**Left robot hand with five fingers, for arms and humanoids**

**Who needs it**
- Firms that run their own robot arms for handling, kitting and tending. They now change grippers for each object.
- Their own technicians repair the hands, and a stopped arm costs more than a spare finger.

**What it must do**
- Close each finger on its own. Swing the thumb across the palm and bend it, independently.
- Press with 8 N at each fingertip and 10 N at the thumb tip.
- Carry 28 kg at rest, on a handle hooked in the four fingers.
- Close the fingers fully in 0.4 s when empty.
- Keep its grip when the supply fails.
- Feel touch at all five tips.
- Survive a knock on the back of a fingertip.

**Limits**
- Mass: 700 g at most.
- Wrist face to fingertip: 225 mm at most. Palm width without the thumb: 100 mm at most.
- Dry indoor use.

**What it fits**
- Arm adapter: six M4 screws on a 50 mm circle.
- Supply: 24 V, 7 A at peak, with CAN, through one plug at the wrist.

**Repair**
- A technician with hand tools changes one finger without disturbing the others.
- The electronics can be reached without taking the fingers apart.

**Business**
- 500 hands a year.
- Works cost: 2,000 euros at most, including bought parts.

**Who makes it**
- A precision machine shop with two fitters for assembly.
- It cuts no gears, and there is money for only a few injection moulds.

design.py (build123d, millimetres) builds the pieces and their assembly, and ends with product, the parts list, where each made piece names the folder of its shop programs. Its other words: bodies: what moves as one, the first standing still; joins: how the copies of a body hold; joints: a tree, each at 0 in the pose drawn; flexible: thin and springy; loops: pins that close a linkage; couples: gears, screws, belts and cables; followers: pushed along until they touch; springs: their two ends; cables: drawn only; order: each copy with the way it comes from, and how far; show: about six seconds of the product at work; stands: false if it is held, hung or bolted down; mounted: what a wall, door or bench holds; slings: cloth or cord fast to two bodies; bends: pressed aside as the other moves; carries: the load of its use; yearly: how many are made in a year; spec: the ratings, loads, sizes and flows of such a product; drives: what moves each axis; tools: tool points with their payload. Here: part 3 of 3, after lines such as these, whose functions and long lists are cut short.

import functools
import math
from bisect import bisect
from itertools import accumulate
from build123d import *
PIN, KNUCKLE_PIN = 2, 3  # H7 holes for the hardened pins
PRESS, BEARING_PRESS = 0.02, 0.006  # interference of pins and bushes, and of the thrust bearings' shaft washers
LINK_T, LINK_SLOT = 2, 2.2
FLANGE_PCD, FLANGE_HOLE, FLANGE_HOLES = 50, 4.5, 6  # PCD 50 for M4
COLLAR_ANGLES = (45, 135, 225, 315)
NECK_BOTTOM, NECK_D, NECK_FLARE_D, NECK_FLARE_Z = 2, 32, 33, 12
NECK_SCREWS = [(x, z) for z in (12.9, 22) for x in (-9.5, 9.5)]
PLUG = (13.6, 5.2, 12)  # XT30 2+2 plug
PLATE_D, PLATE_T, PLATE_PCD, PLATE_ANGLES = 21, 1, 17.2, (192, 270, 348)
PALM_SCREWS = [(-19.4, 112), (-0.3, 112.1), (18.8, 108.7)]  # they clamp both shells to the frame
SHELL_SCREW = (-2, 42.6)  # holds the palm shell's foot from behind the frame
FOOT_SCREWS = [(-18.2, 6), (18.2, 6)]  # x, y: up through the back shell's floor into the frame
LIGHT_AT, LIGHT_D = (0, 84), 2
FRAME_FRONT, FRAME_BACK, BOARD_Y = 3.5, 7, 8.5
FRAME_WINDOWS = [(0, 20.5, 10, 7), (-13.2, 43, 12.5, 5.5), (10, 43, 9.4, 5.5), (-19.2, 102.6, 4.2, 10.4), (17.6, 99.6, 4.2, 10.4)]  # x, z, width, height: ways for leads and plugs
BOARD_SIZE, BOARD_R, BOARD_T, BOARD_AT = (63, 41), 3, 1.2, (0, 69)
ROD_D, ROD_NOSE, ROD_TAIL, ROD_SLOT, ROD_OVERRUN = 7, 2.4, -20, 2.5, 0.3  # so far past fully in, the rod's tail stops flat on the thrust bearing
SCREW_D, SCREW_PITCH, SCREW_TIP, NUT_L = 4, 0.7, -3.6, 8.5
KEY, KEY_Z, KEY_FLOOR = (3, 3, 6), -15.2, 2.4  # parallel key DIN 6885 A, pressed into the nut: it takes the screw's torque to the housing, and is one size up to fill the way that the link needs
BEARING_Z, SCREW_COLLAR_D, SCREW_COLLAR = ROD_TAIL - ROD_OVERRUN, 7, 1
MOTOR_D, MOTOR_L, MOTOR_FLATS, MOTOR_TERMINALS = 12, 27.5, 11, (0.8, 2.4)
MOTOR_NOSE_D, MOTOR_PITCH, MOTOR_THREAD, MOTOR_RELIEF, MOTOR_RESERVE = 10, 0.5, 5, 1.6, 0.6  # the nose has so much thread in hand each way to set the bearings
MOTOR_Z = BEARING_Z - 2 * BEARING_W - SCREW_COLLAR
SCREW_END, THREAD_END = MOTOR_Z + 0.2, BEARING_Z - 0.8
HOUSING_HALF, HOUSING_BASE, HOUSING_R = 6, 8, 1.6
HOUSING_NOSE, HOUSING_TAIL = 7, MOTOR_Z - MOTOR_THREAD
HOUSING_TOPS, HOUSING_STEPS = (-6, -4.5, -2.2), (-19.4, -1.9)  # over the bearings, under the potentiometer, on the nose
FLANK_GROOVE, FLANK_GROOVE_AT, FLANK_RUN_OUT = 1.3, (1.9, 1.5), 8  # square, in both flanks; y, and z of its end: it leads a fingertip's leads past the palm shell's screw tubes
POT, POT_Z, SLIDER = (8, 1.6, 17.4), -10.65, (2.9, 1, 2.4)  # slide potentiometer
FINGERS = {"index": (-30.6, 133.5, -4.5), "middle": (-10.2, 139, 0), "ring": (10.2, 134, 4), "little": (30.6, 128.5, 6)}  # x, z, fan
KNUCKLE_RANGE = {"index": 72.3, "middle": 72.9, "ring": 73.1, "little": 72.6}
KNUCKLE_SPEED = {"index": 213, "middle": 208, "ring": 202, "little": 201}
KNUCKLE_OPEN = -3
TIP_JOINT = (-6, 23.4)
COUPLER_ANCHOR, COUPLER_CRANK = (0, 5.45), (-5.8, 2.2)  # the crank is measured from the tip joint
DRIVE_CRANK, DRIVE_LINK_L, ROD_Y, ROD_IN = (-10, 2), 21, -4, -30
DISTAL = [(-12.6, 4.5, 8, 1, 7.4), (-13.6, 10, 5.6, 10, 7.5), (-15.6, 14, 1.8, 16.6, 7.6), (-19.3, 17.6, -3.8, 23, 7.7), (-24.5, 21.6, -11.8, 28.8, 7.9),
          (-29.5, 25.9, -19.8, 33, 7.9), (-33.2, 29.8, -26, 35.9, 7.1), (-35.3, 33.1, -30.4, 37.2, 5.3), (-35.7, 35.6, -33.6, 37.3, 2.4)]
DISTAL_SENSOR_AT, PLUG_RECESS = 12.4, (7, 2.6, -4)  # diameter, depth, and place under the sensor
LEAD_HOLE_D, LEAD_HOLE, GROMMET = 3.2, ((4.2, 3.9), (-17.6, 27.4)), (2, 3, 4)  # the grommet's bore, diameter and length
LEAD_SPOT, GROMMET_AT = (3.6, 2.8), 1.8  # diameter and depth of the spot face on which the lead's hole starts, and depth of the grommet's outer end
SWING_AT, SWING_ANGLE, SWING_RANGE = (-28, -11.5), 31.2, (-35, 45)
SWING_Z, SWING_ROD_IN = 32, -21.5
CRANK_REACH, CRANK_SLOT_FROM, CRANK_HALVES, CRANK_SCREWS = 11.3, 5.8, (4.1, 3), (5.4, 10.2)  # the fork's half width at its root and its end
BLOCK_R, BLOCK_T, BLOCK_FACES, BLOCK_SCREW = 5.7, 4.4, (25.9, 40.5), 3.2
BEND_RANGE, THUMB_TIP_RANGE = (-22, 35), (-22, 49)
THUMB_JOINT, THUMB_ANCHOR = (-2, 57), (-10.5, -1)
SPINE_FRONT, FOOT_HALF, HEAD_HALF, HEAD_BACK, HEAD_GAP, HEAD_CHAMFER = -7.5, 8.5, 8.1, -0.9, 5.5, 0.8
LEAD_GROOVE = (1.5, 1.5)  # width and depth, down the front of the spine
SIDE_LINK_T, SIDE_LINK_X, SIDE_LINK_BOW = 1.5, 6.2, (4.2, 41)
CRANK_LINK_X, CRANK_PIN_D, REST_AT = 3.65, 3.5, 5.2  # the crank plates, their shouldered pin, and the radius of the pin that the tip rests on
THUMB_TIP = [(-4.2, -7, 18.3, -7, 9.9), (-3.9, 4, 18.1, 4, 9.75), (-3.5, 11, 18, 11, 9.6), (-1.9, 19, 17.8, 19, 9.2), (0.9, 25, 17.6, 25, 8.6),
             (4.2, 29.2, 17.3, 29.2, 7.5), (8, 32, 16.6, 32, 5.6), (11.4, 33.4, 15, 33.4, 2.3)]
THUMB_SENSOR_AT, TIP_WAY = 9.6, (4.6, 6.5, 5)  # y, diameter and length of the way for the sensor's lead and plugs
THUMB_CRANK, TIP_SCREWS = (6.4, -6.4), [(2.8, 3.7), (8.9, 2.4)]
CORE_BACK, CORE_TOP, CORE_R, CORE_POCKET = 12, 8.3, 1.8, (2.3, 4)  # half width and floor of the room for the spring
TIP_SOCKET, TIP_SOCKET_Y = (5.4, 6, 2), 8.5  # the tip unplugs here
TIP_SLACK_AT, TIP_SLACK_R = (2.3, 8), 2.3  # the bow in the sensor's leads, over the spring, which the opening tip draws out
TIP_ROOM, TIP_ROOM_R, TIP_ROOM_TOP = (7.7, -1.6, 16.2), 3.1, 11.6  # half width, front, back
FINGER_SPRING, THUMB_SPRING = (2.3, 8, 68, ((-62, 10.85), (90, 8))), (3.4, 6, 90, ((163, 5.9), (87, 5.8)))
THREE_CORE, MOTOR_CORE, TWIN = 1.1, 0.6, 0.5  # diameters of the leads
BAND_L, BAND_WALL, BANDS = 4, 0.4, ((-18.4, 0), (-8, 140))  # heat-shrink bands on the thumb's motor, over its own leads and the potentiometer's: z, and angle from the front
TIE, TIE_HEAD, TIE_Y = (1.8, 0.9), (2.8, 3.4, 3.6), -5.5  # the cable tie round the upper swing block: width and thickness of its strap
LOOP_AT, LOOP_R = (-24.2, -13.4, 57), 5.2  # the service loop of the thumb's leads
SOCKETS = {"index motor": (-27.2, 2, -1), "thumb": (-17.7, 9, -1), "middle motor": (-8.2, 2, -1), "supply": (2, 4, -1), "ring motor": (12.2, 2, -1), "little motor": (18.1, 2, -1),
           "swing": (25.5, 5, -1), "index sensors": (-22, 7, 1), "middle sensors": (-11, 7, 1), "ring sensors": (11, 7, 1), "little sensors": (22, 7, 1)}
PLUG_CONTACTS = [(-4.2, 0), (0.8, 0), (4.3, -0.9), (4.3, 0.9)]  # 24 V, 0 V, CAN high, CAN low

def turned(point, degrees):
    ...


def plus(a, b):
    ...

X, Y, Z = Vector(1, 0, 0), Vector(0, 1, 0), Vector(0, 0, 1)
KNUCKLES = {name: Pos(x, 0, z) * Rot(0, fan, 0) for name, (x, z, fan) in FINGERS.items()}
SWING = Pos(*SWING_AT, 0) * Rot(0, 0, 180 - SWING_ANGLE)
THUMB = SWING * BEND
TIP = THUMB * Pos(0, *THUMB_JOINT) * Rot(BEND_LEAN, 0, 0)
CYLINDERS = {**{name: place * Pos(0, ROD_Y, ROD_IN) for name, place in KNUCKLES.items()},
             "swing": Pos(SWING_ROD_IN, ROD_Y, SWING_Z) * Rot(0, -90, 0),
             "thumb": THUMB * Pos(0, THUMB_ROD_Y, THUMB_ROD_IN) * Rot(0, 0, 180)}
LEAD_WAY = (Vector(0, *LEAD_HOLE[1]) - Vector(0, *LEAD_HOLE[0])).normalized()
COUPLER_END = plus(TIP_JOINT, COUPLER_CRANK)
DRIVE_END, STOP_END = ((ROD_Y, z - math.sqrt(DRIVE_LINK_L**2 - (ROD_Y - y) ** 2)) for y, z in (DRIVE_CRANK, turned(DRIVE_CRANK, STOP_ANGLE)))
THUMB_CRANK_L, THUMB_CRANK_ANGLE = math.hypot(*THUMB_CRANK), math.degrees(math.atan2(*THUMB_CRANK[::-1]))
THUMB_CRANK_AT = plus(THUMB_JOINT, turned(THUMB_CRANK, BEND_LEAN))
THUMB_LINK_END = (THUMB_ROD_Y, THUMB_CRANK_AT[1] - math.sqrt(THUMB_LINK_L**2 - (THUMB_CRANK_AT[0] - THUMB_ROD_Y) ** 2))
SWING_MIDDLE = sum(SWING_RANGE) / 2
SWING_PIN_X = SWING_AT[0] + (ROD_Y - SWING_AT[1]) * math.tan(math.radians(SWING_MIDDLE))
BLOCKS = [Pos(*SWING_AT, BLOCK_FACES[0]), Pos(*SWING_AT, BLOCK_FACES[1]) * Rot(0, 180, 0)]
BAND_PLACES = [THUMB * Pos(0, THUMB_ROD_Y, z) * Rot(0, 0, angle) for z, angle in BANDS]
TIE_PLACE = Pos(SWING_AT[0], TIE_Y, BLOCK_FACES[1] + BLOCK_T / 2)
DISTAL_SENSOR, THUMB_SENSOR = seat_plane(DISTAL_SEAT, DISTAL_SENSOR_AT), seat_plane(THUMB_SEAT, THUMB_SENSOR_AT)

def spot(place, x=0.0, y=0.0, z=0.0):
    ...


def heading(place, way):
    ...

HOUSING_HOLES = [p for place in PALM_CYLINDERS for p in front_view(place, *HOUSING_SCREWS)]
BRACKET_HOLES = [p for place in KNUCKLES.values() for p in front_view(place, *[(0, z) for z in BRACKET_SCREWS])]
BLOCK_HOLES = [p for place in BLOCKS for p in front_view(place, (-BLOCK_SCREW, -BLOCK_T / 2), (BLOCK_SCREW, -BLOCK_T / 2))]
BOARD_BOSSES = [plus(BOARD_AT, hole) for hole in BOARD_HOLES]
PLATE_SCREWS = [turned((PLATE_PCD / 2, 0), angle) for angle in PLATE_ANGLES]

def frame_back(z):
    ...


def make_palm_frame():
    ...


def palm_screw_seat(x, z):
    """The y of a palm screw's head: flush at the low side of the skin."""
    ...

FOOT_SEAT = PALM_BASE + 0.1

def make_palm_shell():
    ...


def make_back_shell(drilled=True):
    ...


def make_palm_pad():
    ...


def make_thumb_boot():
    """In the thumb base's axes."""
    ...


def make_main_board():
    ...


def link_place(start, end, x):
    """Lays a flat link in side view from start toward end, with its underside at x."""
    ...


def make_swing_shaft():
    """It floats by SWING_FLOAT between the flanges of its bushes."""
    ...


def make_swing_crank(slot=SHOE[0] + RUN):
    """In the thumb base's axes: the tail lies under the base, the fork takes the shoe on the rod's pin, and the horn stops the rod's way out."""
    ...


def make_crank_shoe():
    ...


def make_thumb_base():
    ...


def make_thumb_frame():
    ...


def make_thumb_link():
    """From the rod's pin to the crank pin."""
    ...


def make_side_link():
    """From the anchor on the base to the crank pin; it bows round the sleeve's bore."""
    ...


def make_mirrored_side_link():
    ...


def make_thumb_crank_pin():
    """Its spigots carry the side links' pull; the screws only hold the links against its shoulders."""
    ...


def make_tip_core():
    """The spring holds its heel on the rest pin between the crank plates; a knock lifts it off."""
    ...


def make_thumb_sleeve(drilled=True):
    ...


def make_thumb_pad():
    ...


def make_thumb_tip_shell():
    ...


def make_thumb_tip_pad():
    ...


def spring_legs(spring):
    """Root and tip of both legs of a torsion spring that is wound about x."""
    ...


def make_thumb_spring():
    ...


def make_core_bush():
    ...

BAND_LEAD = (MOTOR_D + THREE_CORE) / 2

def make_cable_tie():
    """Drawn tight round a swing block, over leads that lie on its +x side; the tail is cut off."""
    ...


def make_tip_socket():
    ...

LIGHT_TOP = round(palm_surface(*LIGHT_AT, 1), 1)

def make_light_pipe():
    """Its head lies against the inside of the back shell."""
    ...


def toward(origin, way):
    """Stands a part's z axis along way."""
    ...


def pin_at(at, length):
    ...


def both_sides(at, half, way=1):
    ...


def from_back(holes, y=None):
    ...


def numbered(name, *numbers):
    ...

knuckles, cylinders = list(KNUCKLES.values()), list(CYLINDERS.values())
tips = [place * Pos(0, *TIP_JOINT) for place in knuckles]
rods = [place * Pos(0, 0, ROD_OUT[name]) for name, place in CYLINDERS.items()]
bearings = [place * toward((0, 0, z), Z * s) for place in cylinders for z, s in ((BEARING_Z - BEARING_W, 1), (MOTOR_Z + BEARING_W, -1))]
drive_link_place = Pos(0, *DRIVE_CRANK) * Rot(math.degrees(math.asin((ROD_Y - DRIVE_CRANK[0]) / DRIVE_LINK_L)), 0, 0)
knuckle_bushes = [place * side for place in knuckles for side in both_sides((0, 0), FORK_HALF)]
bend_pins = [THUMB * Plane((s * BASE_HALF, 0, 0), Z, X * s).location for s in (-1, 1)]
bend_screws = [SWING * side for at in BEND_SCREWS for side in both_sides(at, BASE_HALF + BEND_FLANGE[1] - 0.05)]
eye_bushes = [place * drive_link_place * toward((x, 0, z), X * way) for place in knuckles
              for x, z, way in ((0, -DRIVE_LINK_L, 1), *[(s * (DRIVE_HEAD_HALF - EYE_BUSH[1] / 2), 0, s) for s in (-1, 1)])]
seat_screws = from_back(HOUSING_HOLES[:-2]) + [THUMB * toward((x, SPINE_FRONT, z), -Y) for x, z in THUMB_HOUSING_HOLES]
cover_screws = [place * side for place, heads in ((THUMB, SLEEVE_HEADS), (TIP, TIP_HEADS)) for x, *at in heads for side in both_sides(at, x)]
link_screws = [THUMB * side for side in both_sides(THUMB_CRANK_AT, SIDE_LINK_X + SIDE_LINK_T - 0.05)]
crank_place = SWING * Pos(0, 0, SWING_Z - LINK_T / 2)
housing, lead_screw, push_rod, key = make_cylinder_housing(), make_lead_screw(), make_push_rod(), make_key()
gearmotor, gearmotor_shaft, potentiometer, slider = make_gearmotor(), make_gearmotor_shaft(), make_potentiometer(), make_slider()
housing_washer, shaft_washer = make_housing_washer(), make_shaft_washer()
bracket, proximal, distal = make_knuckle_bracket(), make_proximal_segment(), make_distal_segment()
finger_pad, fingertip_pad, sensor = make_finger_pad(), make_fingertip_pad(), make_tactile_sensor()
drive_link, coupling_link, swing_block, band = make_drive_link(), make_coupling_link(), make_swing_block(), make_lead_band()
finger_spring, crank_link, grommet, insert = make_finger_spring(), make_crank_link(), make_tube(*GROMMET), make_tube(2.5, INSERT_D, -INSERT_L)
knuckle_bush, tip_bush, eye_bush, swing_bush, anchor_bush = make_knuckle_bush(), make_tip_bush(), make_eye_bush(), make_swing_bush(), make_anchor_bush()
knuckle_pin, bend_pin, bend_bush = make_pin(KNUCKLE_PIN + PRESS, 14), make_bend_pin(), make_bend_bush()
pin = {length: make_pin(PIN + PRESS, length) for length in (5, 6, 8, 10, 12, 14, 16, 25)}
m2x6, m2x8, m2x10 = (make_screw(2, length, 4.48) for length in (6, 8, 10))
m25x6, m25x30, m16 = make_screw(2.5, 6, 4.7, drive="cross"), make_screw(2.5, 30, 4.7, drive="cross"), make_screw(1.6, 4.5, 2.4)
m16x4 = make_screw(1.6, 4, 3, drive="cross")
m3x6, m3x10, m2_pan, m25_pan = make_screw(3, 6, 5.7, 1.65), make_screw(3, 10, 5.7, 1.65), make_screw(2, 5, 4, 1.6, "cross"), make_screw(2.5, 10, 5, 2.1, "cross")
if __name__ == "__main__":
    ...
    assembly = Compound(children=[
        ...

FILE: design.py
        *[toward((*at, NECK_BOTTOM - PLATE_T + 0.05), -Z) * m16 for at in PLATE_SCREWS],  # Plate screw
        Pos() * make_palm_frame(),  # Palm frame-1
        *[place * m3x10 for place in from_back(NECK_SCREWS)],  # Neck screw
        Plane((BOARD_AT[0], BOARD_Y, BOARD_AT[1]), -X, Y).location * make_main_board(),  # Main board-1
        *[place * m2_pan for place in from_back(BOARD_BOSSES, BOARD_Y + BOARD_T)],  # Board screw
        Pos() * make_back_shell(),  # Back shell-1
        toward((LIGHT_AT[0], LIGHT_TOP, LIGHT_AT[1]), Y) * make_light_pipe(),  # Light pipe-1
        *[toward((x, y, FOOT_SEAT), -Z) * m2x6 for x, y in FOOT_SCREWS],  # Foot screw
        *[place * insert for place in (*[toward((x, FRAME_BACK, z), -Y) for x, z in PALM_SCREWS], *from_back([SHELL_SCREW], FRAME_FRONT))],  # Insert
        from_back([SHELL_SCREW])[0] * m25_pan,  # Shell screw-1
        Pos() * make_palm_shell(),  # Palm shell-1
        *[toward((x, palm_screw_seat(x, z) + 0.05, z), -Y) * m25x30 for x, z in PALM_SCREWS],  # Palm screw
        Pos() * make_palm_pad(),  # Palm pad-1
        SWING * make_thumb_boot(),  # Thumb boot-1
        *[place * housing for place in cylinders],  # Cylinder housing
        *[place * Pos(0, 0, MOTOR_Z) * gearmotor for place in cylinders],  # Gearmotor
        *[place * Pos(0, 0, MOTOR_Z) * gearmotor_shaft for place in cylinders],  # Gearmotor shaft
        *[place * lead_screw for place in cylinders],  # Lead screw
        *[place * housing_washer for place in bearings],  # Bearing housing washer
        *[place * shaft_washer for place in bearings],  # Bearing shaft washer
        *[place * push_rod for place in rods],  # Push rod
        *[place * key for place in rods],  # Rod key
        *[place * pin_at((0, 0), 6) * pin[6] for place in rods],  # Rod pin
        *[place * potentiometer for place in cylinders],  # Potentiometer
        *[place * slider for place in rods],  # Potentiometer slider
        *[place * m2x6 for place in seat_screws],  # Housing screw
        *[place * m2x8 for place in from_back(HOUSING_HOLES[-2:])],  # Long housing screw
        *[place * bracket for place in knuckles],  # Knuckle bracket
        *[place * m25x6 for place in from_back(BRACKET_HOLES, FRAME_BACK - 0.05)],  # Bracket screw
        *[place * proximal for place in knuckles],  # Proximal segment
        *[place * finger_pad for place in knuckles],  # Finger pad
        *[place * distal for place in tips],  # Distal segment
        *[place * fingertip_pad for place in tips],  # Fingertip pad
        *[place * sensor for place in (*[tip * DISTAL_SENSOR.location for tip in tips], TIP * THUMB_SENSOR.location)],  # Tactile sensor
        *[tip * toward((0, *LEAD_HOLE[0]), LEAD_WAY) * Pos(0, 0, GROMMET_AT) * grommet for tip in tips],  # Grommet
        *[place * drive_link_place * drive_link for place in knuckles],  # Drive link
        *[place * link_place(COUPLER_ANCHOR, COUPLER_END, -LINK_T / 2) * coupling_link for place in knuckles],  # Coupling link
        *[place * finger_spring for place in tips],  # Finger spring
        *[place * knuckle_bush for place in knuckle_bushes],  # Knuckle bush
        *[tip * toward((0, 0, 0), X) * tip_bush for tip in tips],  # Tip bush
        *[place * eye_bush for place in eye_bushes],  # Eye bush
        *[place * pin_at((0, 0), 14) * knuckle_pin for place in knuckles],  # Knuckle pin
        *[place * pin_at(TIP_JOINT, 14) * pin[14] for place in knuckles],  # Tip pin
        *[place * pin_at(DRIVE_CRANK, 12) * pin[12] for place in knuckles],  # Drive pin
        *[place * pin_at(COUPLER_ANCHOR, 5) * pin[5] for place in knuckles],  # Anchor pin
        *[place * pin_at(COUPLER_END, 8) * pin[8] for place in knuckles],  # Fork pin
        *[place * swing_block for place in BLOCKS],  # Swing block
        *[place * swing_bush for place in BLOCKS],  # Swing bush
        *[place * m2x10 for place in from_back(BLOCK_HOLES)],  # Block screw
        SWING * make_swing_shaft(),  # Swing shaft-1
        crank_place * make_swing_crank(),  # Swing crank-1
        Pos(SWING_PIN_X, ROD_Y, SWING_Z - LINK_T / 2) * Rot(0, 0, -SWING_MIDDLE) * make_crank_shoe(),  # Crank shoe-1

        *[crank_place * toward((0, y, 0), -Z) * m2x6 for y in CRANK_SCREWS],  # Crank screw
        SWING * make_thumb_base(),  # Thumb base-1
        THUMB * make_thumb_frame(),  # Thumb frame-1
        *[THUMB * side * bend_bush for side in both_sides((0, 0), FOOT_HALF)],  # Bend bush
        *[place * bend_pin for place in bend_pins],  # Bend pin
        *[place * m16 for place in bend_screws],  # Bend screw
        *[place * band for place in BAND_PLACES],  # Lead band
        TIE_PLACE * make_cable_tie(),  # Cable tie-1
        THUMB * link_place(THUMB_LINK_END, THUMB_CRANK_AT, -LINK_T / 2) * make_thumb_link(),  # Thumb link-1
        THUMB * link_place(THUMB_ANCHOR, THUMB_CRANK_AT, -SIDE_LINK_X - SIDE_LINK_T) * make_mirrored_side_link(),  # Mirrored side link-1
        THUMB * link_place(THUMB_ANCHOR, THUMB_CRANK_AT, SIDE_LINK_X) * make_side_link(),  # Side link-1
        *[place * m16x4 for place in link_screws],  # Link screw
        *[THUMB * side * anchor_bush for side in both_sides(THUMB_ANCHOR, SIDE_LINK_X + SIDE_LINK_T)],  # Anchor bush
        THUMB * pin_at(THUMB_ANCHOR, 25) * pin[25],  # Thumb anchor pin-1
        THUMB * toward((0, *THUMB_CRANK_AT), X) * make_thumb_crank_pin(),  # Thumb crank pin-1
        *[TIP * link_place((0, 0), THUMB_CRANK, x) * crank_link for x in (-CRANK_LINK_X - SIDE_LINK_T, CRANK_LINK_X)],  # Crank link
        TIP * pin_at(turned((REST_AT, 0), THUMB_CRANK_ANGLE), 10) * pin[10],  # Rest pin-1
        THUMB * pin_at(THUMB_JOINT, 16) * pin[16],  # Thumb joint pin-1
        THUMB * make_thumb_sleeve(),  # Thumb sleeve-1
        THUMB * make_thumb_pad(),  # Thumb pad-1
        TIP * make_tip_core(),  # Tip core-1
        TIP * toward((0, 0, 0), X) * make_core_bush(),  # Core bush-1
        TIP * Pos(0, TIP_SOCKET_Y, CORE_TOP) * make_tip_socket(),  # Tip socket-1
        TIP * make_thumb_spring(),  # Thumb spring-1
        TIP * make_thumb_tip_shell(),  # Thumb tip shell-1
        TIP * make_thumb_tip_pad(),  # Thumb tip pad-1
        *[place * m16 for place in cover_screws],  # Thumb screw
    ])


# ================================================================ the product
def rounded(vector):
    return [round(v, 4) for v in vector]


def at(place, point=(0, 0), x=0.0):
    return rounded(spot(place, x, *point))


def way(place, direction):
    return rounded(heading(place, direction))


def made(folder, material, finish, **more):
    return {"folder": folder, "material": material, "finish": finish, **more}


def thread(male, d, pitch, start, end):
    return {"male": male, "d": d, "pitch": pitch, "from": [0, 0, start], "to": [0, 0, end]}


def put(copies, place=Pos(), direction=None, travel=30, **more):
    step = {"put": [copies] if isinstance(copies, str) else copies, **more}
    return {**step, "from": way(place, direction), "travel": travel} if direction else step


def pair(name, first, place, travel=12, inward=1):
    """Two copies that go in from either side."""
    return [put(f"{name}-{first + k}", place, X * s * inward, travel) for k, s in enumerate((-1, 1))]


def washers(n):
    return [f"Bearing housing washer-{n}", f"Bearing shaft washer-{n}"]


bodies, joins, joints, loops, couples, drives, springs, order = {"palm": []}, [], [], [], [], [], [], []


def hinge(name, on, moves, place, point=(0, 0), direction=X, **more):
    joints.append({"name": name, "type": "hinge", "on": on, "moves": moves, "at": at(place, point), "axis": way(place, direction), **more})


def spring(copy, place, sizes, fixed, moving):
    (_, start), (_, end) = spring_legs(sizes)[0]
    springs.append({"copy": copy, "from": [fixed, rounded(spot(place, *start))], "to": [moving, rounded(spot(place, *end))]})


def cylinder(n, name, carrier, in_fork=None):
    """Bodies, joints and order of one electric cylinder; in_fork is pinned to the rod before that goes in."""
    place = CYLINDERS[name]
    bodies[f"{name} screw"] = [f"Lead screw-{n}", f"Gearmotor shaft-{n}", *numbered("Bearing shaft washer", 2 * n - 1, 2 * n)]
    bodies[f"{name} rod"] = [f"Push rod-{n}", f"Rod key-{n}", f"Potentiometer slider-{n}", f"Rod pin-{n}"]
    joins.extend([[f"Rod pin-{n}", f"Push rod-{n}", "press"], [f"Rod key-{n}", f"Push rod-{n}", "press"], [f"Potentiometer-{n}", f"Cylinder housing-{n}", "glue"],
                  [f"Gearmotor-{n}", f"Cylinder housing-{n}", "glue"],  # thread locker
                  *[[f"Bearing shaft washer-{k}", f"Lead screw-{n}", "press"] for k in (2 * n - 1, 2 * n)]])
    hinge(f"{name} screw", carrier, f"{name} screw", place, (0, BEARING_Z), Z)
    joints.append({"name": f"{name} rod", "type": "slide", "on": carrier, "moves": f"{name} rod", "at": at(place), "axis": way(place, Z)})
    couples.append({"follows": f"{name} screw", "drive": f"{name} rod", "ratio": -360 / SCREW_PITCH, "between": [f"Lead screw-{n}", f"Push rod-{n}"]})
    order.extend([
        {"group": f"{name} spindle", "steps": [put(f"Lead screw-{n}"), put(washers(2 * n - 1), place, Z), put(washers(2 * n), place, -Z)]},
        {"group": f"{name} push rod", "steps": [put(f"Push rod-{n}"), put(f"Rod key-{n}", place, Y), *([put(in_fork, place, Z), put(f"Rod pin-{n}", place, X)] if in_fork else [])]},
        {"group": f"{name} cylinder", "steps": [put(f"Cylinder housing-{n}"), put(f"@{name} spindle", place, -Z, 40), put([f"Gearmotor-{n}", f"Gearmotor shaft-{n}"], place, -Z),
                                                put(f"@{name} push rod", place, Z), put([f"Potentiometer-{n}", f"Potentiometer slider-{n}"], place, -Y)]}])
    return [f"Gearmotor-{n}", f"Gearmotor shaft-{n}"]


def drive(joint, by, lever, speed):
    drives.append({"joint": joint, "by": by, "rated": round(ROD_RATED * lever / 1000, 2), "peak": round(ROD_PEAK * lever / 1000, 2), "speed": speed})


# The motor's 7.1 mN m/A, the 9:1 head at 85% and the M4 x 0.7 screw at 35% give 170 N/A, and 41.5 mm/s unloaded; a full stroke in the stated time takes 37 mm/s at most.
# The processor regulates the mean current, up to 0.9 A or 153 N; the rated grip asks 98 N of a finger's rod and 121 N of the thumb's, at most.
# Once the grip is reached the current is switched off, and the screw, with a lead angle of 3.6 degrees, holds it. The motor bears 0.3 A (1.4 W) for good.
# Pivots and screws are greased, and screws in metal have thread locker.
MOTOR_OHMS, MOTOR_MH, MOTOR_RATED_A, MOTOR_PEAK_A, ROD_PER_AMP = 16, 0.2, 0.3, 0.9, 170
ROD_RATED, ROD_PEAK = ROD_PER_AMP * MOTOR_RATED_A, ROD_PER_AMP * MOTOR_PEAK_A
# Speeds are means over the range. Torques are stated at one lever: the open finger's (10.6 at most, 5.8 when closed, which still gives 13 N at the tip), and the thumb's least
FINGER_LEVER, BEND_LEVER, SWING_LEVER = 9.1, 7.8, ROD_Y - SWING_AT[1]
for n, (name, place) in enumerate(KNUCKLES.items(), 1):
    first, tip, eyes = 2 * n - 1, place * Pos(0, *TIP_JOINT), numbered("Eye bush", 3 * n - 2, 3 * n - 1, 3 * n)
    bodies[f"{name} proximal"] = [f"{piece}-{n}" for piece in ("Proximal segment", "Finger pad", "Knuckle pin", "Tip pin", "Drive pin", "Finger spring")]
    bodies[f"{name} distal"] = [f"{piece}-{n}" for piece in ("Distal segment", "Fingertip pad", "Tactile sensor", "Grommet", "Fork pin", "Tip bush")]
    bodies[f"{name} drive link"], bodies[f"{name} coupler"] = [f"Drive link-{n}", *eyes], [f"Coupling link-{n}"]
    joins += [[f"{a}-{n}", f"{b}-{n}", how] for a, b, how in (
        ("Knuckle pin", "Proximal segment", "press"), ("Tip pin", "Proximal segment", "press"), ("Drive pin", "Proximal segment", "press"), ("Anchor pin", "Knuckle bracket", "press"),
        ("Fork pin", "Distal segment", "press"), ("Finger pad", "Proximal segment", "glue"), ("Tactile sensor", "Distal segment", "glue"), ("Fingertip pad", "Distal segment", "glue"),
        ("Grommet", "Distal segment", "glue"), ("Tip bush", "Distal segment", "press"))]
    joins += [[f"Knuckle bush-{k}", f"Knuckle bracket-{n}", "press"] for k in (first, first + 1)] + [[bush, f"Drive link-{n}", "press"] for bush in eyes]
    hinge(f"{name} knuckle", "palm", f"{name} proximal", place, range=[KNUCKLE_OPEN, KNUCKLE_OPEN + KNUCKLE_RANGE[name]])
    hinge(f"{name} tip", f"{name} proximal", f"{name} distal", place, TIP_JOINT)
    spring(f"Finger spring-{n}", tip, FINGER_SPRING, f"{name} proximal", f"{name} distal")
    hinge(f"{name} coupler", "palm", f"{name} coupler", place, COUPLER_ANCHOR)
    hinge(f"{name} drive link", f"{name} proximal", f"{name} drive link", place, DRIVE_CRANK)
    # The coupler's loop closes at the outer end of its slot, where the spring holds the pin until a knock lifts it off.
    loops += [{"between": [f"{name} coupler", f"{name} distal"], "at": at(place, COUPLER_END), "axis": way(place, X)},
              {"between": [f"{name} drive link", f"{name} rod"], "at": at(place, DRIVE_END), "axis": way(place, X)}]
    drive(f"{name} knuckle", cylinder(n, name, "palm"), FINGER_LEVER, KNUCKLE_SPEED[name])
    order += [
        {"group": f"{name} knuckle", "steps": [put(f"Knuckle bracket-{n}"), *pair("Knuckle bush", first, place), put(f"Coupling link-{n}", place, Z), put(f"Anchor pin-{n}", place, X)]},
        {"group": f"{name} tip", "steps": [put(f"Distal segment-{n}"), put(f"Grommet-{n}", tip, -LEAD_WAY), put(f"Finger spring-{n}", place, -Z), put(f"Tip bush-{n}", place, X),
                                           put(f"Tactile sensor-{n}", tip, DISTAL_SENSOR.z_dir), put(f"Fingertip pad-{n}", tip, DISTAL_SENSOR.z_dir)]},
        {"group": f"{name} drive link", "steps": [put(f"Drive link-{n}"), put(eyes[0], place, X), *pair("Eye bush", 3 * n - 1, place)]},
        {"group": f"{name} finger", "steps": [
            put(f"Proximal segment-{n}"), put(f"@{name} knuckle", path=[way(place, Y), way(place, Z * -40)]), put(f"Knuckle pin-{n}", place, X),
            put(f"@{name} tip", place, Z), put(f"Tip pin-{n}", place, X), put(f"Fork pin-{n}", place, X), put(f"@{name} drive link", place, -Z), put(f"Drive pin-{n}", place, X),
            put(f"Finger pad-{n}", place, -Y), put(f"@{name} cylinder", place, -Z), put(f"Rod pin-{n}", place, X)]}]

bodies["thumb base"] = ["Thumb base-1", "Swing shaft-1", "Swing crank-1", "Thumb anchor pin-1", *numbered("Crank screw", 1, 2), *numbered("Bend pin", 1, 2), *numbered("Bend screw", 1, 2, 3, 4)]
bodies["thumb"] = ["Thumb frame-1", "Thumb sleeve-1", "Thumb pad-1", "Thumb joint pin-1", "Thumb spring-1", "Cylinder housing-6", "Gearmotor-6", "Potentiometer-6", *numbered("Bend bush", 1, 2),
                   *numbered("Lead band", 1, 2), *numbered("Bearing housing washer", 11, 12), *numbered("Housing screw", 9, 10), *numbered("Thumb screw", 1, 2, 3, 4)]
bodies["thumb tip"] = ["Tip core-1", "Core bush-1", "Tip socket-1", "Thumb tip shell-1", "Thumb tip pad-1", "Tactile sensor-5", *numbered("Thumb screw", 5, 6, 7, 8)]
SIDE_LINKS = ["Mirrored side link-1", "Side link-1"]
bodies["thumb coupler"] = ["Thumb crank pin-1", *SIDE_LINKS, *numbered("Anchor bush", 1, 2), *numbered("Link screw", 1, 2)]
bodies["thumb crank"], bodies["thumb link"], bodies["crank shoe"] = ["Rest pin-1", *numbered("Crank link", 1, 2)], ["Thumb link-1"], ["Crank shoe-1"]
joins += [["Swing shaft-1", "Thumb base-1", "press"], ["Thumb joint pin-1", "Thumb frame-1", "press"], ["Thumb anchor pin-1", "Thumb base-1", "press"], ["Core bush-1", "Tip core-1", "press"],
          ["Thumb pad-1", "Thumb sleeve-1", "glue"], ["Tactile sensor-5", "Thumb tip shell-1", "glue"], ["Thumb tip pad-1", "Thumb tip shell-1", "glue"], ["Tip socket-1", "Tip core-1", "glue"],
          ["Supply plug-1", "Wrist neck-1", "glue"], ["Light pipe-1", "Back shell-1", "glue"], ["Palm pad-1", "Palm shell-1", "glue"], ["Cable tie-1", "Swing block-2", "tie"],
          ["Thumb boot-1", "Palm shell-1", "glue"], ["Thumb boot-1", "Thumb sleeve-1", "glue"],  # lapped on its flange and its cuff
          *[[f"Insert-{k}", shell, "press"] for k, shell in enumerate(["Back shell-1"] * 3 + ["Palm shell-1"], 1)]]  # knurled and melted in
for k, link in enumerate(SIDE_LINKS, 1):
    joins += [[f"Bend pin-{k}", "Thumb base-1", "press"], [f"Bend bush-{k}", "Thumb frame-1", "press"], [f"Swing bush-{k}", f"Swing block-{k}", "press"],
              [f"Anchor bush-{k}", link, "press"], ["Thumb crank pin-1", link, "press"], ["Rest pin-1", f"Crank link-{k}", "press"],
              [f"Lead band-{k}", "Gearmotor-6", "press"]]  # shrunk on
hinge("thumb swing", "palm", "thumb base", SWING, (0, SWING_Z), Z, range=list(SWING_RANGE))
hinge("thumb bend", "thumb base", "thumb", THUMB, range=list(BEND_RANGE))
hinge("thumb crank", "thumb", "thumb crank", THUMB, THUMB_JOINT)
hinge("thumb tip", "thumb", "thumb tip", THUMB, THUMB_JOINT, range=list(THUMB_TIP_RANGE))
spring("Thumb spring-1", TIP, THUMB_SPRING, "thumb", "thumb tip")
hinge("thumb coupler", "thumb base", "thumb coupler", THUMB, THUMB_ANCHOR)
hinge("thumb link", "thumb coupler", "thumb link", THUMB, THUMB_CRANK_AT)
FORK_WAY = Vector(-math.sin(math.radians(-SWING_MIDDLE)), math.cos(math.radians(SWING_MIDDLE)), 0)
SWING_PIN = rounded((SWING_PIN_X, ROD_Y, SWING_Z))
joints.append({"name": "crank shoe", "type": "slide", "on": "thumb base", "moves": "crank shoe", "at": SWING_PIN, "axis": rounded(FORK_WAY)})
loops += [{"between": ["thumb coupler", "thumb crank"], "at": at(THUMB, THUMB_CRANK_AT), "axis": way(THUMB, X)},
          {"between": ["thumb link", "thumb rod"], "at": at(THUMB, THUMB_LINK_END), "axis": way(THUMB, X)},
          {"between": ["crank shoe", "swing rod"], "at": SWING_PIN, "axis": [0, 0, 1]}]
drive("thumb swing", cylinder(5, "swing", "palm", "Crank shoe-1"), SWING_LEVER, 235)
drive("thumb bend", cylinder(6, "thumb", "thumb", "Thumb link-1"), BEND_LEVER, 153)
order += [
    *[{"group": f"swing bearing {k}", "steps": [put(f"Swing block-{k}"), put(f"Swing bush-{k}", BLOCKS[k - 1], Z)]} for k in (1, 2)],
    *[{"group": f"side link {k}", "steps": [put(SIDE_LINKS[k - 1]), put(f"Anchor bush-{k}", THUMB, X * s)]} for k, s in ((1, -1), (2, 1))],
    {"group": "thumb base", "steps": [put("Thumb base-1"), put("Swing crank-1", SWING, -Z), put(numbered("Crank screw", 1, 2), SWING, -Z),
                                      put("Swing shaft-1", SWING, -Z), put("@swing bearing 1", SWING, -Z), put("@swing bearing 2", SWING, Z, 6)]},
    {"group": "thumb core", "steps": [put("Tip core-1"), put("Thumb spring-1", TIP, -Y), put("Core bush-1", TIP, X), put("Tip socket-1", TIP, Z), *pair("Crank link", 1, TIP), put("Rest pin-1", TIP, X)]},
    {"group": "thumb", "steps": [
        put("Thumb frame-1"), *pair("Bend bush", 1, THUMB), put("@thumb cylinder", THUMB, Y), put(numbered("Housing screw", 9, 10), THUMB, -Y),
        put("Lead band-2", THUMB, -Z), put("Lead band-1", THUMB, -Z),
        put("@thumb core", THUMB, Z), put("Thumb joint pin-1", THUMB, X), put("Thumb crank pin-1", THUMB, X),
        put("@side link 1", THUMB, -X), put("@side link 2", THUMB, X), *pair("Link screw", 1, THUMB),
        put("@thumb base", THUMB, Vector(0, -0.8, -0.6), 50), *pair("Bend pin", 1, THUMB), *pair("Bend screw", 1, THUMB), *pair("Bend screw", 3, THUMB),
        put("Thumb anchor pin-1", THUMB, X), put("Cable tie-1", in_place="tied")]},
    {"group": "thumb tip", "steps": [put("Thumb tip shell-1"), put("Tactile sensor-5", TIP, THUMB_SENSOR.z_dir), put("Thumb tip pad-1", TIP, THUMB_SENSOR.z_dir)]},
    {"group": "thumb sleeve", "steps": [put("Thumb sleeve-1"), put("Thumb pad-1", THUMB, -Y)]},
    {"group": "back", "steps": [put("Back shell-1"), put("Light pipe-1", direction=-Y), put(numbered("Insert", 1, 2, 3), direction=-Y)]},
    {"group": "front", "steps": [put("Palm shell-1"), put("Insert-4", direction=Y)]},
    put("Wrist neck-1"), put("Supply plug-1", direction=Z), put("Plug plate-1", direction=-Z), put(numbered("Plate screw", 1, 2, 3), direction=-Z),
    put("Palm frame-1", direction=Y), put(numbered("Neck screw", 1, 2, 3, 4), direction=Y),
    put("@swing cylinder", direction=-Y), put(numbered("Long housing screw", 1, 2), direction=Y),
    *[step for n, name in enumerate(FINGERS, 1) for step in (
        put(f"@{name} finger", direction=-Y), put(numbered("Bracket screw", 2 * n - 1, 2 * n) + numbered("Housing screw", 2 * n - 1, 2 * n), direction=Y))],
    put("@front", direction=-Y), put("Shell screw-1", direction=Y), put("Palm pad-1", direction=-Y),
    put("@thumb", direction=-FORK_WAY, travel=40), put(numbered("Block screw", 1, 2, 3, 4), direction=Y), put("Thumb boot-1", THUMB, Z, 110),
    put("@thumb sleeve", THUMB, Z, 50), *pair("Thumb screw", 1, THUMB), *pair("Thumb screw", 3, THUMB),
    put("@thumb tip", TIP, Z), *pair("Thumb screw", 5, TIP), *pair("Thumb screw", 7, TIP),
    put("Main board-1", direction=Y), put(numbered("Board screw", 1, 2, 3, 4), direction=Y),
    put("@back", direction=Y), put(numbered("Foot screw", 1, 2), direction=-Z), put(numbered("Palm screw", 1, 2, 3), direction=-Y, travel=40),
    put("Flange-1", direction=-Z), *[put(f"Collar screw-{k}", Rot(0, 0, a), X) for k, a in enumerate(COLLAR_ANGLES, 1)]]


def station(body, place, point, direction):
    return [body, rounded(spot(place, *point)), rounded(heading(place, Vector(direction).normalized()))]


def fixed(point, direction):
    return station("palm", Pos(), point, direction)


def socket(name, contact, pitch=1.0):
    """Where a lead ends in a socket of the main board; contacts count toward +x."""
    x, count, edge = SOCKETS[name]
    return fixed((x + (contact - (count + 1) / 2) * pitch, BOARD_Y + BOARD_T + 1.4, BOARD_AT[1] + edge * (BOARD_SIZE[1] / 2 - 1)), Z * -edge)


def window(k, dx=0.0, dz=0.0):
    """Back through one of the frame's windows, so far off its centre."""
    x, z = plus(FRAME_WINDOWS[k], (dx, dz))
    return [fixed((x, y, z), Y) for y in (FRAME_FRONT - 0.5, frame_back(z))]


def lead(d, colour, *stations):
    cables.append({"d": d, "finish": f"{colour} plastic", "through": list(stations)})


def motor_terminal(name, s, body="palm"):
    lean = {"index": (1.6, 0.4), "thumb": (0, 0)}.get(name, (0, 0.6))
    return station(body, CYLINDERS[name], (s * MOTOR_TERMINALS[0], MOTOR_TERMINALS[1], MOTOR_Z - MOTOR_L), (*lean, -1))


def pot_terminal(name, s, end, body="palm"):
    return station(body, CYLINDERS[name], (s * POT[0] / 2, HOUSING_TOPS[1] - POT[1] / 2, POT_Z + end * (POT[2] / 2 - 2.5)), (s, -0.4, 0.4 * end))


def under_band(k, x, way):
    """Up (1) or down (-1) the thumb's motor, under one of its bands."""
    return [station("thumb", BAND_PLACES[k], (x, -BAND_LEAD, z), Z * way) for z in (0, BAND_L)[::way]]


def service_loop(x):
    """The thumb's leads leave it side by side, stand in a free loop in front of the index finger's motor, and go back under the cable tie and through the frame.
    From the bands to the tie they are 20 mm longer than the ends of the swing and the bend draw out."""
    (u, y, z), r = LOOP_AT, LOOP_R
    loop = [fixed((u + du, y + x, z + dz), way) for du, dz, way in ((-r, 0, Z), (0, r, X), (r, 0, -Z))]
    tied = [station("palm", TIE_PLACE, (BLOCK_R + THREE_CORE / 2, s * TIE[0] / 2, -x), Y) for s in (-1, 1)]
    return [station("thumb", THUMB, (x, -9.2, -10.6), (0, -1, -0.8)), station("thumb base", SWING, (x, 6, 49.7), (0, -1, 0.2)), *loop, *tied, *window(1, -2.6, -x)]


# Rails: 24 V, 5.6 A peak, from the host through the wrist plug, a fuse and a flat surge clamp; 3.3 V, 0.3 A, from the main board's step-down converter.
# Each of the six gearmotors (0.9 A at its limit) has an H-bridge of its own on the main board, and a red and a black wire to its socket.
# Each cylinder's potentiometer reaches an analogue input by a grey three-core lead; each tactile sensor reaches the I2C switch by two black flat twin leads, 0.5 x 1, that lie face to face.
# Sensor cores are AWG 32, 0.5 across, and every core has a contact of its own. The thumb's lead is laid before the boot, and ends in the socket on the tip's core.
# Each fingertip's leads are bonded in the groove of its cylinder's flank, and the thumb's in that of its spine, so that no shell can catch them as it goes on.
# The CAN pair runs from the wrist plug to the transceiver. The screws lock themselves, so there are no brakes; the host's stop button cuts the 24 V.
cables, POLES = [], ((-1, "red"), (1, "black"))
for k, ((x, y), d, colour) in enumerate(zip(PLUG_CONTACTS, (1.4, 1.4, 0.8, 0.8), ("red", "black", "yellow", "green")), 1):
    slot = (-3.2, 0.2, 2.4, 3.6)[k - 1]
    lead(d, colour, fixed((x, y, NECK_BOTTOM - PLATE_T + PLUG[2]), Z), fixed((slot, 5.6, 20.4), (0, 1, 0.3)), fixed((slot, 11.6, 27), Z), socket("supply", k, 2))
for (name, place), s, top, low, dx, (pot_z, touch_z) in zip(KNUCKLES.items(), (1, -1, 1, -1), (3, 3, 4, 4), (1, 1, 2, 2), (-4.4, 4, -2.6, 2.6), ((-3.6, -1.6), (0, 2.4), (-1, 1.2), (-3.8, -2.4))):
    tip, proximal, distal = place * Pos(0, *TIP_JOINT), f"{name} proximal", f"{name} distal"
    for pole, colour in POLES:
        lead(MOTOR_CORE, colour, motor_terminal(name, pole), *window(low, dx + 0.4 * pole), socket(f"{name} motor", 1.5 + pole / 2))
    lead(THREE_CORE, "grey", pot_terminal(name, s, 1), station("palm", CYLINDERS[name], (7.7 * s, -3, -3.8), (0.1 * s, 1, 0)), *window(top, -0.9 * s, pot_z), socket(f"{name} sensors", 2))
    down, (groove_y, groove_end) = -LEAD_WAY, FLANK_GROOVE_AT
    for side in (-1, 1):
        off = side * TWIN / 2
        lead(TWIN, "black", station(distal, tip * DISTAL_SENSOR.location, (off, -2.4, -0.7), (0, -1, -0.6)),
             *[station(distal, tip, Vector(off, *LEAD_HOLE[0]) + LEAD_WAY * along, down) for along in (24, 0)],
             station(proximal, place, (1.5 * s + off, -1.4, 21), (0.2 * s, -0.2, -1)), station(proximal, place, (3.5 * s + off, -4.2, 10), (0, -0.1, -1)),
             station("palm", place, (3.4 * s + off, -3.9, -0.5), (0, 0.2, -1)), *[station("palm", place, (3.4 * s + off, -0.9, z), -Z) for z in (-7.5, -15)],
             *[station("palm", CYLINDERS[name], ((HOUSING_HALF - FLANK_GROOVE / 2) * s + off, groove_y, z), -Z) for z in (HOUSING_NOSE, groove_end)],
             station("palm", CYLINDERS[name], (6.7 * s + off, groove_y + 0.5, groove_end - 3.5), (0.6 * s, 0.6, -1)), *window(top, off - 0.9 * s, touch_z), socket(f"{name} sensors", 5.5 + side))
for pole, colour in POLES:
    lead(MOTOR_CORE, colour, motor_terminal("swing", pole), fixed((35.4, 5, 32 + pole), (-0.4, 1, 0.2)), fixed((30 + pole / 2, 10.4, 41), (-0.4, 0, 1)), socket("swing", 4.5 + pole / 2))
    lead(MOTOR_CORE, colour, motor_terminal("thumb", pole, "thumb"), station("thumb", THUMB, (-0.6 * pole, -1.5, -21), -Y), *under_band(0, -pole * MOTOR_CORE / 2, 1),
         station("thumb", THUMB, (-0.8 - pole * MOTOR_CORE / 2, -6.8, -9.7), -Y), *service_loop(-1.05 - pole * MOTOR_CORE / 2), socket("thumb", 1.5 + pole / 2))
lead(THREE_CORE, "grey", pot_terminal("swing", 1, -1), fixed((-1.5, -10.9, 37.2), X), fixed((4.5, -10.7, 38.8), (1, 0.2, 0.2)), fixed((9, -7, 39.6), (0.3, 1, 0.1)), *window(2, 0, -1), socket("swing", 2))
lead(THREE_CORE, "grey", pot_terminal("thumb", -1, -1, "thumb"), *[station("thumb", THUMB, (4.8, 9.6, z), -Z) for z in (18.4, 3)], *under_band(1, 0, -1),
     station("thumb", THUMB, (7, 3, -12.4), -Y), station("thumb", THUMB, (3.6, -3.8, -10.2), (-1, -1, 0.4)), *service_loop(1.1), socket("thumb", 4))
GROOVE_Y, SOCKET_Z = SPINE_FRONT + LEAD_GROOVE[1] / 2, CORE_TOP + TIP_SOCKET[2] / 2
for side in (-1, 1):
    off = side * TWIN / 2
    lead(TWIN, "black", station("thumb tip", TIP * THUMB_SENSOR.location, (off, PLUG_RECESS[2], -0.3), -Z), station("thumb tip", TIP, (1.5 + off, TIP_WAY[0] + 1, TIP_ROOM_TOP), (0.3, 0.4, -1)),
         station("thumb tip", TIP, (4.4 + off, 11, SOCKET_Z), Y), station("thumb tip", TIP, (-off, TIP_SOCKET_Y + TIP_SOCKET[1] / 2, SOCKET_Z), -Y))
    bow = [station("thumb tip", TIP, (-off, *plus(TIP_SLACK_AT, turned((0, TIP_SLACK_R), angle))), direction) for angle, direction in ((0, -Y), (90, -Z))]
    lead(TWIN, "black", station("thumb tip", TIP, (-off, TIP_SOCKET_Y - TIP_SOCKET[1] / 2, SOCKET_Z), -Y), *bow, station("thumb tip", TIP, (-off, -1.2, 4.2), (0, -0.9, -0.5)),
         *[station("thumb", THUMB, (-off, GROOVE_Y, z), -Z) for z in (53, -5.5)], *service_loop(0.05 - off), socket("thumb", 7.5 + side))

FINGER_TOUCH, THUMB_TOUCH = DISTAL[5][:2], THUMB_TIP[4][:2]
GEARMOTOR = f"coreless DC gear motor 12 mm, 24 V, {MOTOR_OHMS} ohm, {MOTOR_MH} mH, {MOTOR_RATED_A} A continuous, 32000 rpm, planetary head 9:1, with M10x0.5 nose"
BEARING, POTENTIOMETER = "thrust ball bearing F4-9M 4x9x4", "conductive plastic slide potentiometer 10 kohm, 14 mm travel"
SMALL_SCREW = {"bought": "countersunk micro screw JCIS 10-70 M1.6x4.5, head 2.4", "finish": "stainless steel", "material": "stainless steel", "threads": [thread(True, 1.6, 0.35, -0.4, -4.5)]}
AL, HARD_AL, STAINLESS, WHITE = "aluminium 6061-T6", "aluminium 7075-T6", "stainless steel 303", "#f1efe8 plastic"

product = {
    "name": "Five-finger linkage robot hand, left",
    "yearly": 500,
    "pieces": {
        "Wrist neck": made("wrist_neck", AL, "#f1efe8 paint"),
        "Plug plate": made("plug_plate", "stainless steel 304", "stainless steel"),
        "Flange": made("flange", AL, "aluminium"),
        "Palm frame": made("palm_frame", AL, "#6f7884 anodised aluminium"),
        "Main board": made("main_board", "FR4", "green plastic"),
        "Back shell": made("back_shell", "PC-ABS", WHITE),
        "Palm shell": made("palm_shell", "PC-ABS", WHITE),
        "Palm pad": made("palm_pad", "rubber CR", "black rubber"),
        "Thumb boot": made("thumb_boot", "rubber CR", "black rubber"),
        "Cylinder housing": made("cylinder_housing", AL, "#8a8d90 anodised aluminium"),
        "Lead screw": made("lead_screw", STAINLESS, "stainless steel", threads=[thread(True, SCREW_D, SCREW_PITCH, SCREW_TIP, THREAD_END)]),
        "Push rod": made("push_rod", "phosphor bronze", "nickel", threads=[thread(False, SCREW_D, SCREW_PITCH, ROD_TAIL, ROD_TAIL + NUT_L)]),
        "Knuckle bracket": made("knuckle_bracket", HARD_AL, "#6f7884 anodised aluminium"),
        "Proximal segment": made("proximal_segment", AL, "#e9eaea paint"),
        "Finger pad": made("finger_pad", "rubber CR", "black rubber"),
        "Distal segment": made("distal_segment", AL, "#e9eaea paint"),
        "Fingertip pad": made("fingertip_pad", "silicone", "black rubber"),
        "Drive link": made("drive_link", HARD_AL, "aluminium"),
        "Coupling link": made("coupling_link", "wear steel 450 HB", "blackened steel"),
        "Swing block": made("swing_block", AL, "aluminium"),
        "Swing shaft": made("swing_shaft", "alloy steel 42CrMo4", "blackened steel"),
        "Swing crank": made("swing_crank", "wear steel 450 HB", "blackened steel"),
        "Crank shoe": made("crank_shoe", "phosphor bronze", "bronze"),
        "Thumb base": made("thumb_base", HARD_AL, "aluminium"),
        "Thumb frame": made("thumb_frame", HARD_AL, "aluminium"),
        "Thumb link": made("thumb_link", "wear steel 450 HB", "blackened steel"),
        "Side link": made("side_link", "stainless steel 304", "stainless steel"),
        "Crank link": made("crank_link", "stainless steel 304", "stainless steel"),
        "Thumb crank pin": made("thumb_crank_pin", "phosphor bronze", "nickel"),
        "Thumb sleeve": made("thumb_sleeve", "PC-ABS", WHITE),
        "Thumb pad": made("thumb_pad", "rubber CR", "black rubber"),
        "Tip core": made("tip_core", HARD_AL, "aluminium"),
        "Thumb tip shell": made("thumb_tip_shell", AL, "#f1efe8 paint"),
        "Thumb tip pad": made("thumb_tip_pad", "silicone", "black rubber"),
        "Finger spring": made("finger_spring", "spring steel", "steel"),
        "Thumb spring": made("thumb_spring", "spring steel", "steel"),
        "Knuckle bush": made("knuckle_bush", "phosphor bronze", "bronze"),
        "Tip bush": made("tip_bush", "phosphor bronze", "bronze"),
        "Eye bush": made("eye_bush", "phosphor bronze", "bronze"),
        "Core bush": made("core_bush", "phosphor bronze", "bronze"),
        "Swing bush": made("swing_bush", "phosphor bronze", "bronze"),
        "Anchor bush": made("anchor_bush", "phosphor bronze", "bronze"),
        "Bend bush": made("bend_bush", "phosphor bronze", "bronze"),
        "Bend pin": made("bend_pin", "alloy steel 42CrMo4", "blackened steel"),
        "Mirrored side link": made("mirrored_side_link", "stainless steel 304", "stainless steel"),
        "Gearmotor": {"bought": GEARMOTOR, "finish": "steel", "material": "steel", "grams": 16,
                      "threads": [thread(True, MOTOR_NOSE_D, MOTOR_PITCH, -MOTOR_RELIEF, -MOTOR_THREAD - MOTOR_RESERVE)]},
        "Gearmotor shaft": {"bought": GEARMOTOR, "finish": "steel", "material": "steel", "grams": 0.25},
        "Bearing housing washer": {"bought": BEARING, "finish": "steel", "material": "steel", "grams": 0.45},
        "Bearing shaft washer": {"bought": BEARING, "finish": "steel", "material": "steel", "grams": 0.8},
        "Potentiometer": {"bought": POTENTIOMETER, "finish": "black plastic", "material": "PA6", "grams": 0.3},
        "Potentiometer slider": {"bought": POTENTIOMETER, "finish": "white plastic", "material": "PA6", "grams": 0.02},
        "Tip socket": {"bought": "wire-to-wire micro connector, 4-way, 0.8 mm pitch, keyed", "finish": "white plastic", "material": "PA6", "grams": 0.1},
        "Tactile sensor": {"bought": "piezoresistive tactile sensor 6 x 12, 20 N, with I2C scanner, 3.3 V", "finish": "#b8862d plastic", "material": "FR4", "grams": 0.7},
        "Supply plug": {"bought": "XT30 2+2 plug, 24 V 15 A with CAN pair", "finish": "black plastic", "material": "PA6", "grams": 1.8},
        "Light pipe": {"bought": "light pipe 2 mm", "finish": "clear", "material": "PC", "grams": 0.05},
        "Grommet": {"bought": "silicone sleeve grommet 2x3x4", "finish": "black rubber", "material": "silicone", "grams": 0.02},
        "Rod key": {"bought": "parallel key DIN 6885 A {}x{}x{}".format(*KEY), "finish": "steel", "material": "steel"},
        "Lead band": {"bought": f"polyolefin heat-shrink tube 16/8, cut to {BAND_L} mm", "finish": "black plastic", "material": "LDPE", "grams": 0.08},
        "Cable tie": {"bought": f"cable tie 71 x {TIE[0]}", "finish": "black plastic", "material": "PA6", "grams": 0.1, "flexible": True},
        "Insert": {"bought": "INSERT M2.5x4"},
        **{name: {"bought": f"hardened and ground dowel pin {d + PRESS:g}x{length}", "finish": "steel", "material": "steel"} for name, d, length in (
            ("Rod pin", PIN, 6), ("Knuckle pin", KNUCKLE_PIN, 14), ("Tip pin", PIN, 14), ("Drive pin", PIN, 12), ("Anchor pin", PIN, 5), ("Fork pin", PIN, 8),
            ("Thumb anchor pin", PIN, 25), ("Rest pin", PIN, 10), ("Thumb joint pin", PIN, 16))},
        "Collar screw": {"bought": "ISO7380 M3x6"},
        "Neck screw": {"bought": "ISO7380 M3x10"},
        "Board screw": {"bought": "ISO7045 M2x5"},
        "Foot screw": {"bought": "ISO10642 M2x6"},
        "Shell screw": {"bought": "ISO7045 M2.5x10"},
        "Housing screw": {"bought": "ISO10642 M2x6"},
        "Crank screw": {"bought": "ISO10642 M2x6"},
        "Long housing screw": {"bought": "ISO10642 M2x8"},
        "Block screw": {"bought": "ISO10642 M2x10"},
        "Bracket screw": {"bought": "countersunk screw ISO 7046 M2.5x6", "finish": "stainless steel", "material": "stainless steel", "threads": [thread(True, 2.5, 0.45, -1.1, -6)]},
        "Palm screw": {"bought": "countersunk screw DIN 965 M2.5x30", "finish": "stainless steel", "material": "stainless steel", "threads": [thread(True, 2.5, 0.45, -1.1, -30)]},
        "Link screw": {"bought": "countersunk screw ISO 7046 M1.6x4", "finish": "stainless steel", "material": "stainless steel", "threads": [thread(True, 1.6, 0.35, -0.7, -4)]},
        "Thumb screw": SMALL_SCREW,
        "Bend screw": SMALL_SCREW,
        "Plate screw": SMALL_SCREW,
    },
    "bodies": bodies,
    "joins": joins,
    "joints": joints,
    "loops": loops,
    "couples": couples,
    "followers": [{"joint": "thumb tip", "between": ["Tip core-1", "Rest pin-1"], "toward": -1}],
    "drives": drives,
    "springs": springs,
    "slings": [["Thumb boot-1", "palm", "thumb"]],
    # The base's ears, with the pins and the flush screws in them, press the fold aside.
    "bends": [["Thumb boot-1", copy] for copy in ("Thumb base-1", "Thumb anchor pin-1", *numbered("Bend pin", 1, 2), *numbered("Bend screw", 1, 2, 3, 4))],
    "tools": [*[{"on": f"Fingertip pad-{n}", "at": at(place * Pos(0, *TIP_JOINT), FINGER_TOUCH), "payload_kg": 0.8} for n, place in enumerate(KNUCKLES.values(), 1)],
              {"on": "Thumb tip pad-1", "at": at(TIP, THUMB_TOUCH), "payload_kg": 1}],
    "cables": cables,
    "order": order,

    "show": [
        {"move": {"thumb swing": -30, "thumb bend": -18}, "seconds": 0.8},
        {"move": {f"{name} knuckle": 68 for name in FINGERS}, "seconds": 1},
        {"move": {f"{name} knuckle": 0 for name in FINGERS}, "seconds": 0.8},
        {"move": {"thumb swing": 26, "thumb bend": 0}, "seconds": 0.8},
        {"move": {"index knuckle": 26, "thumb bend": 4}, "seconds": 0.8},
        {"move": {"index knuckle": 0, "thumb swing": 0, "thumb bend": 25}, "seconds": 1},
        {"move": {"thumb bend": 0}, "seconds": 0.8}],
    # 28 kg on a handle in the hooked fingers bears on the tips, 32 mm from the knuckles.
    "carries": [{"on": numbered("Fingertip pad", 1, 2, 3, 4), "newtons": 275, "way": [0, 0, 1]}],
    "stands": False,
    "mounted": ["Flange-1"],
    "spec": {"grams": 620, "volts": 24, "watts": 34, "mates": [["Flange-1", f"PCD {FLANGE_PCD}"]],
             "loads": [*[{"on": f"Fingertip pad-{n}", "newtons": 8, "way": way(place, -DISTAL_SENSOR.z_dir), "at": at(place * Pos(0, *TIP_JOINT), FINGER_TOUCH)}
                         for n, place in enumerate(KNUCKLES.values(), 1)],
                       {"on": "Thumb tip pad-1", "newtons": 10, "way": way(TIP, -THUMB_SENSOR.z_dir), "at": at(TIP, THUMB_TOUCH)}]},
}
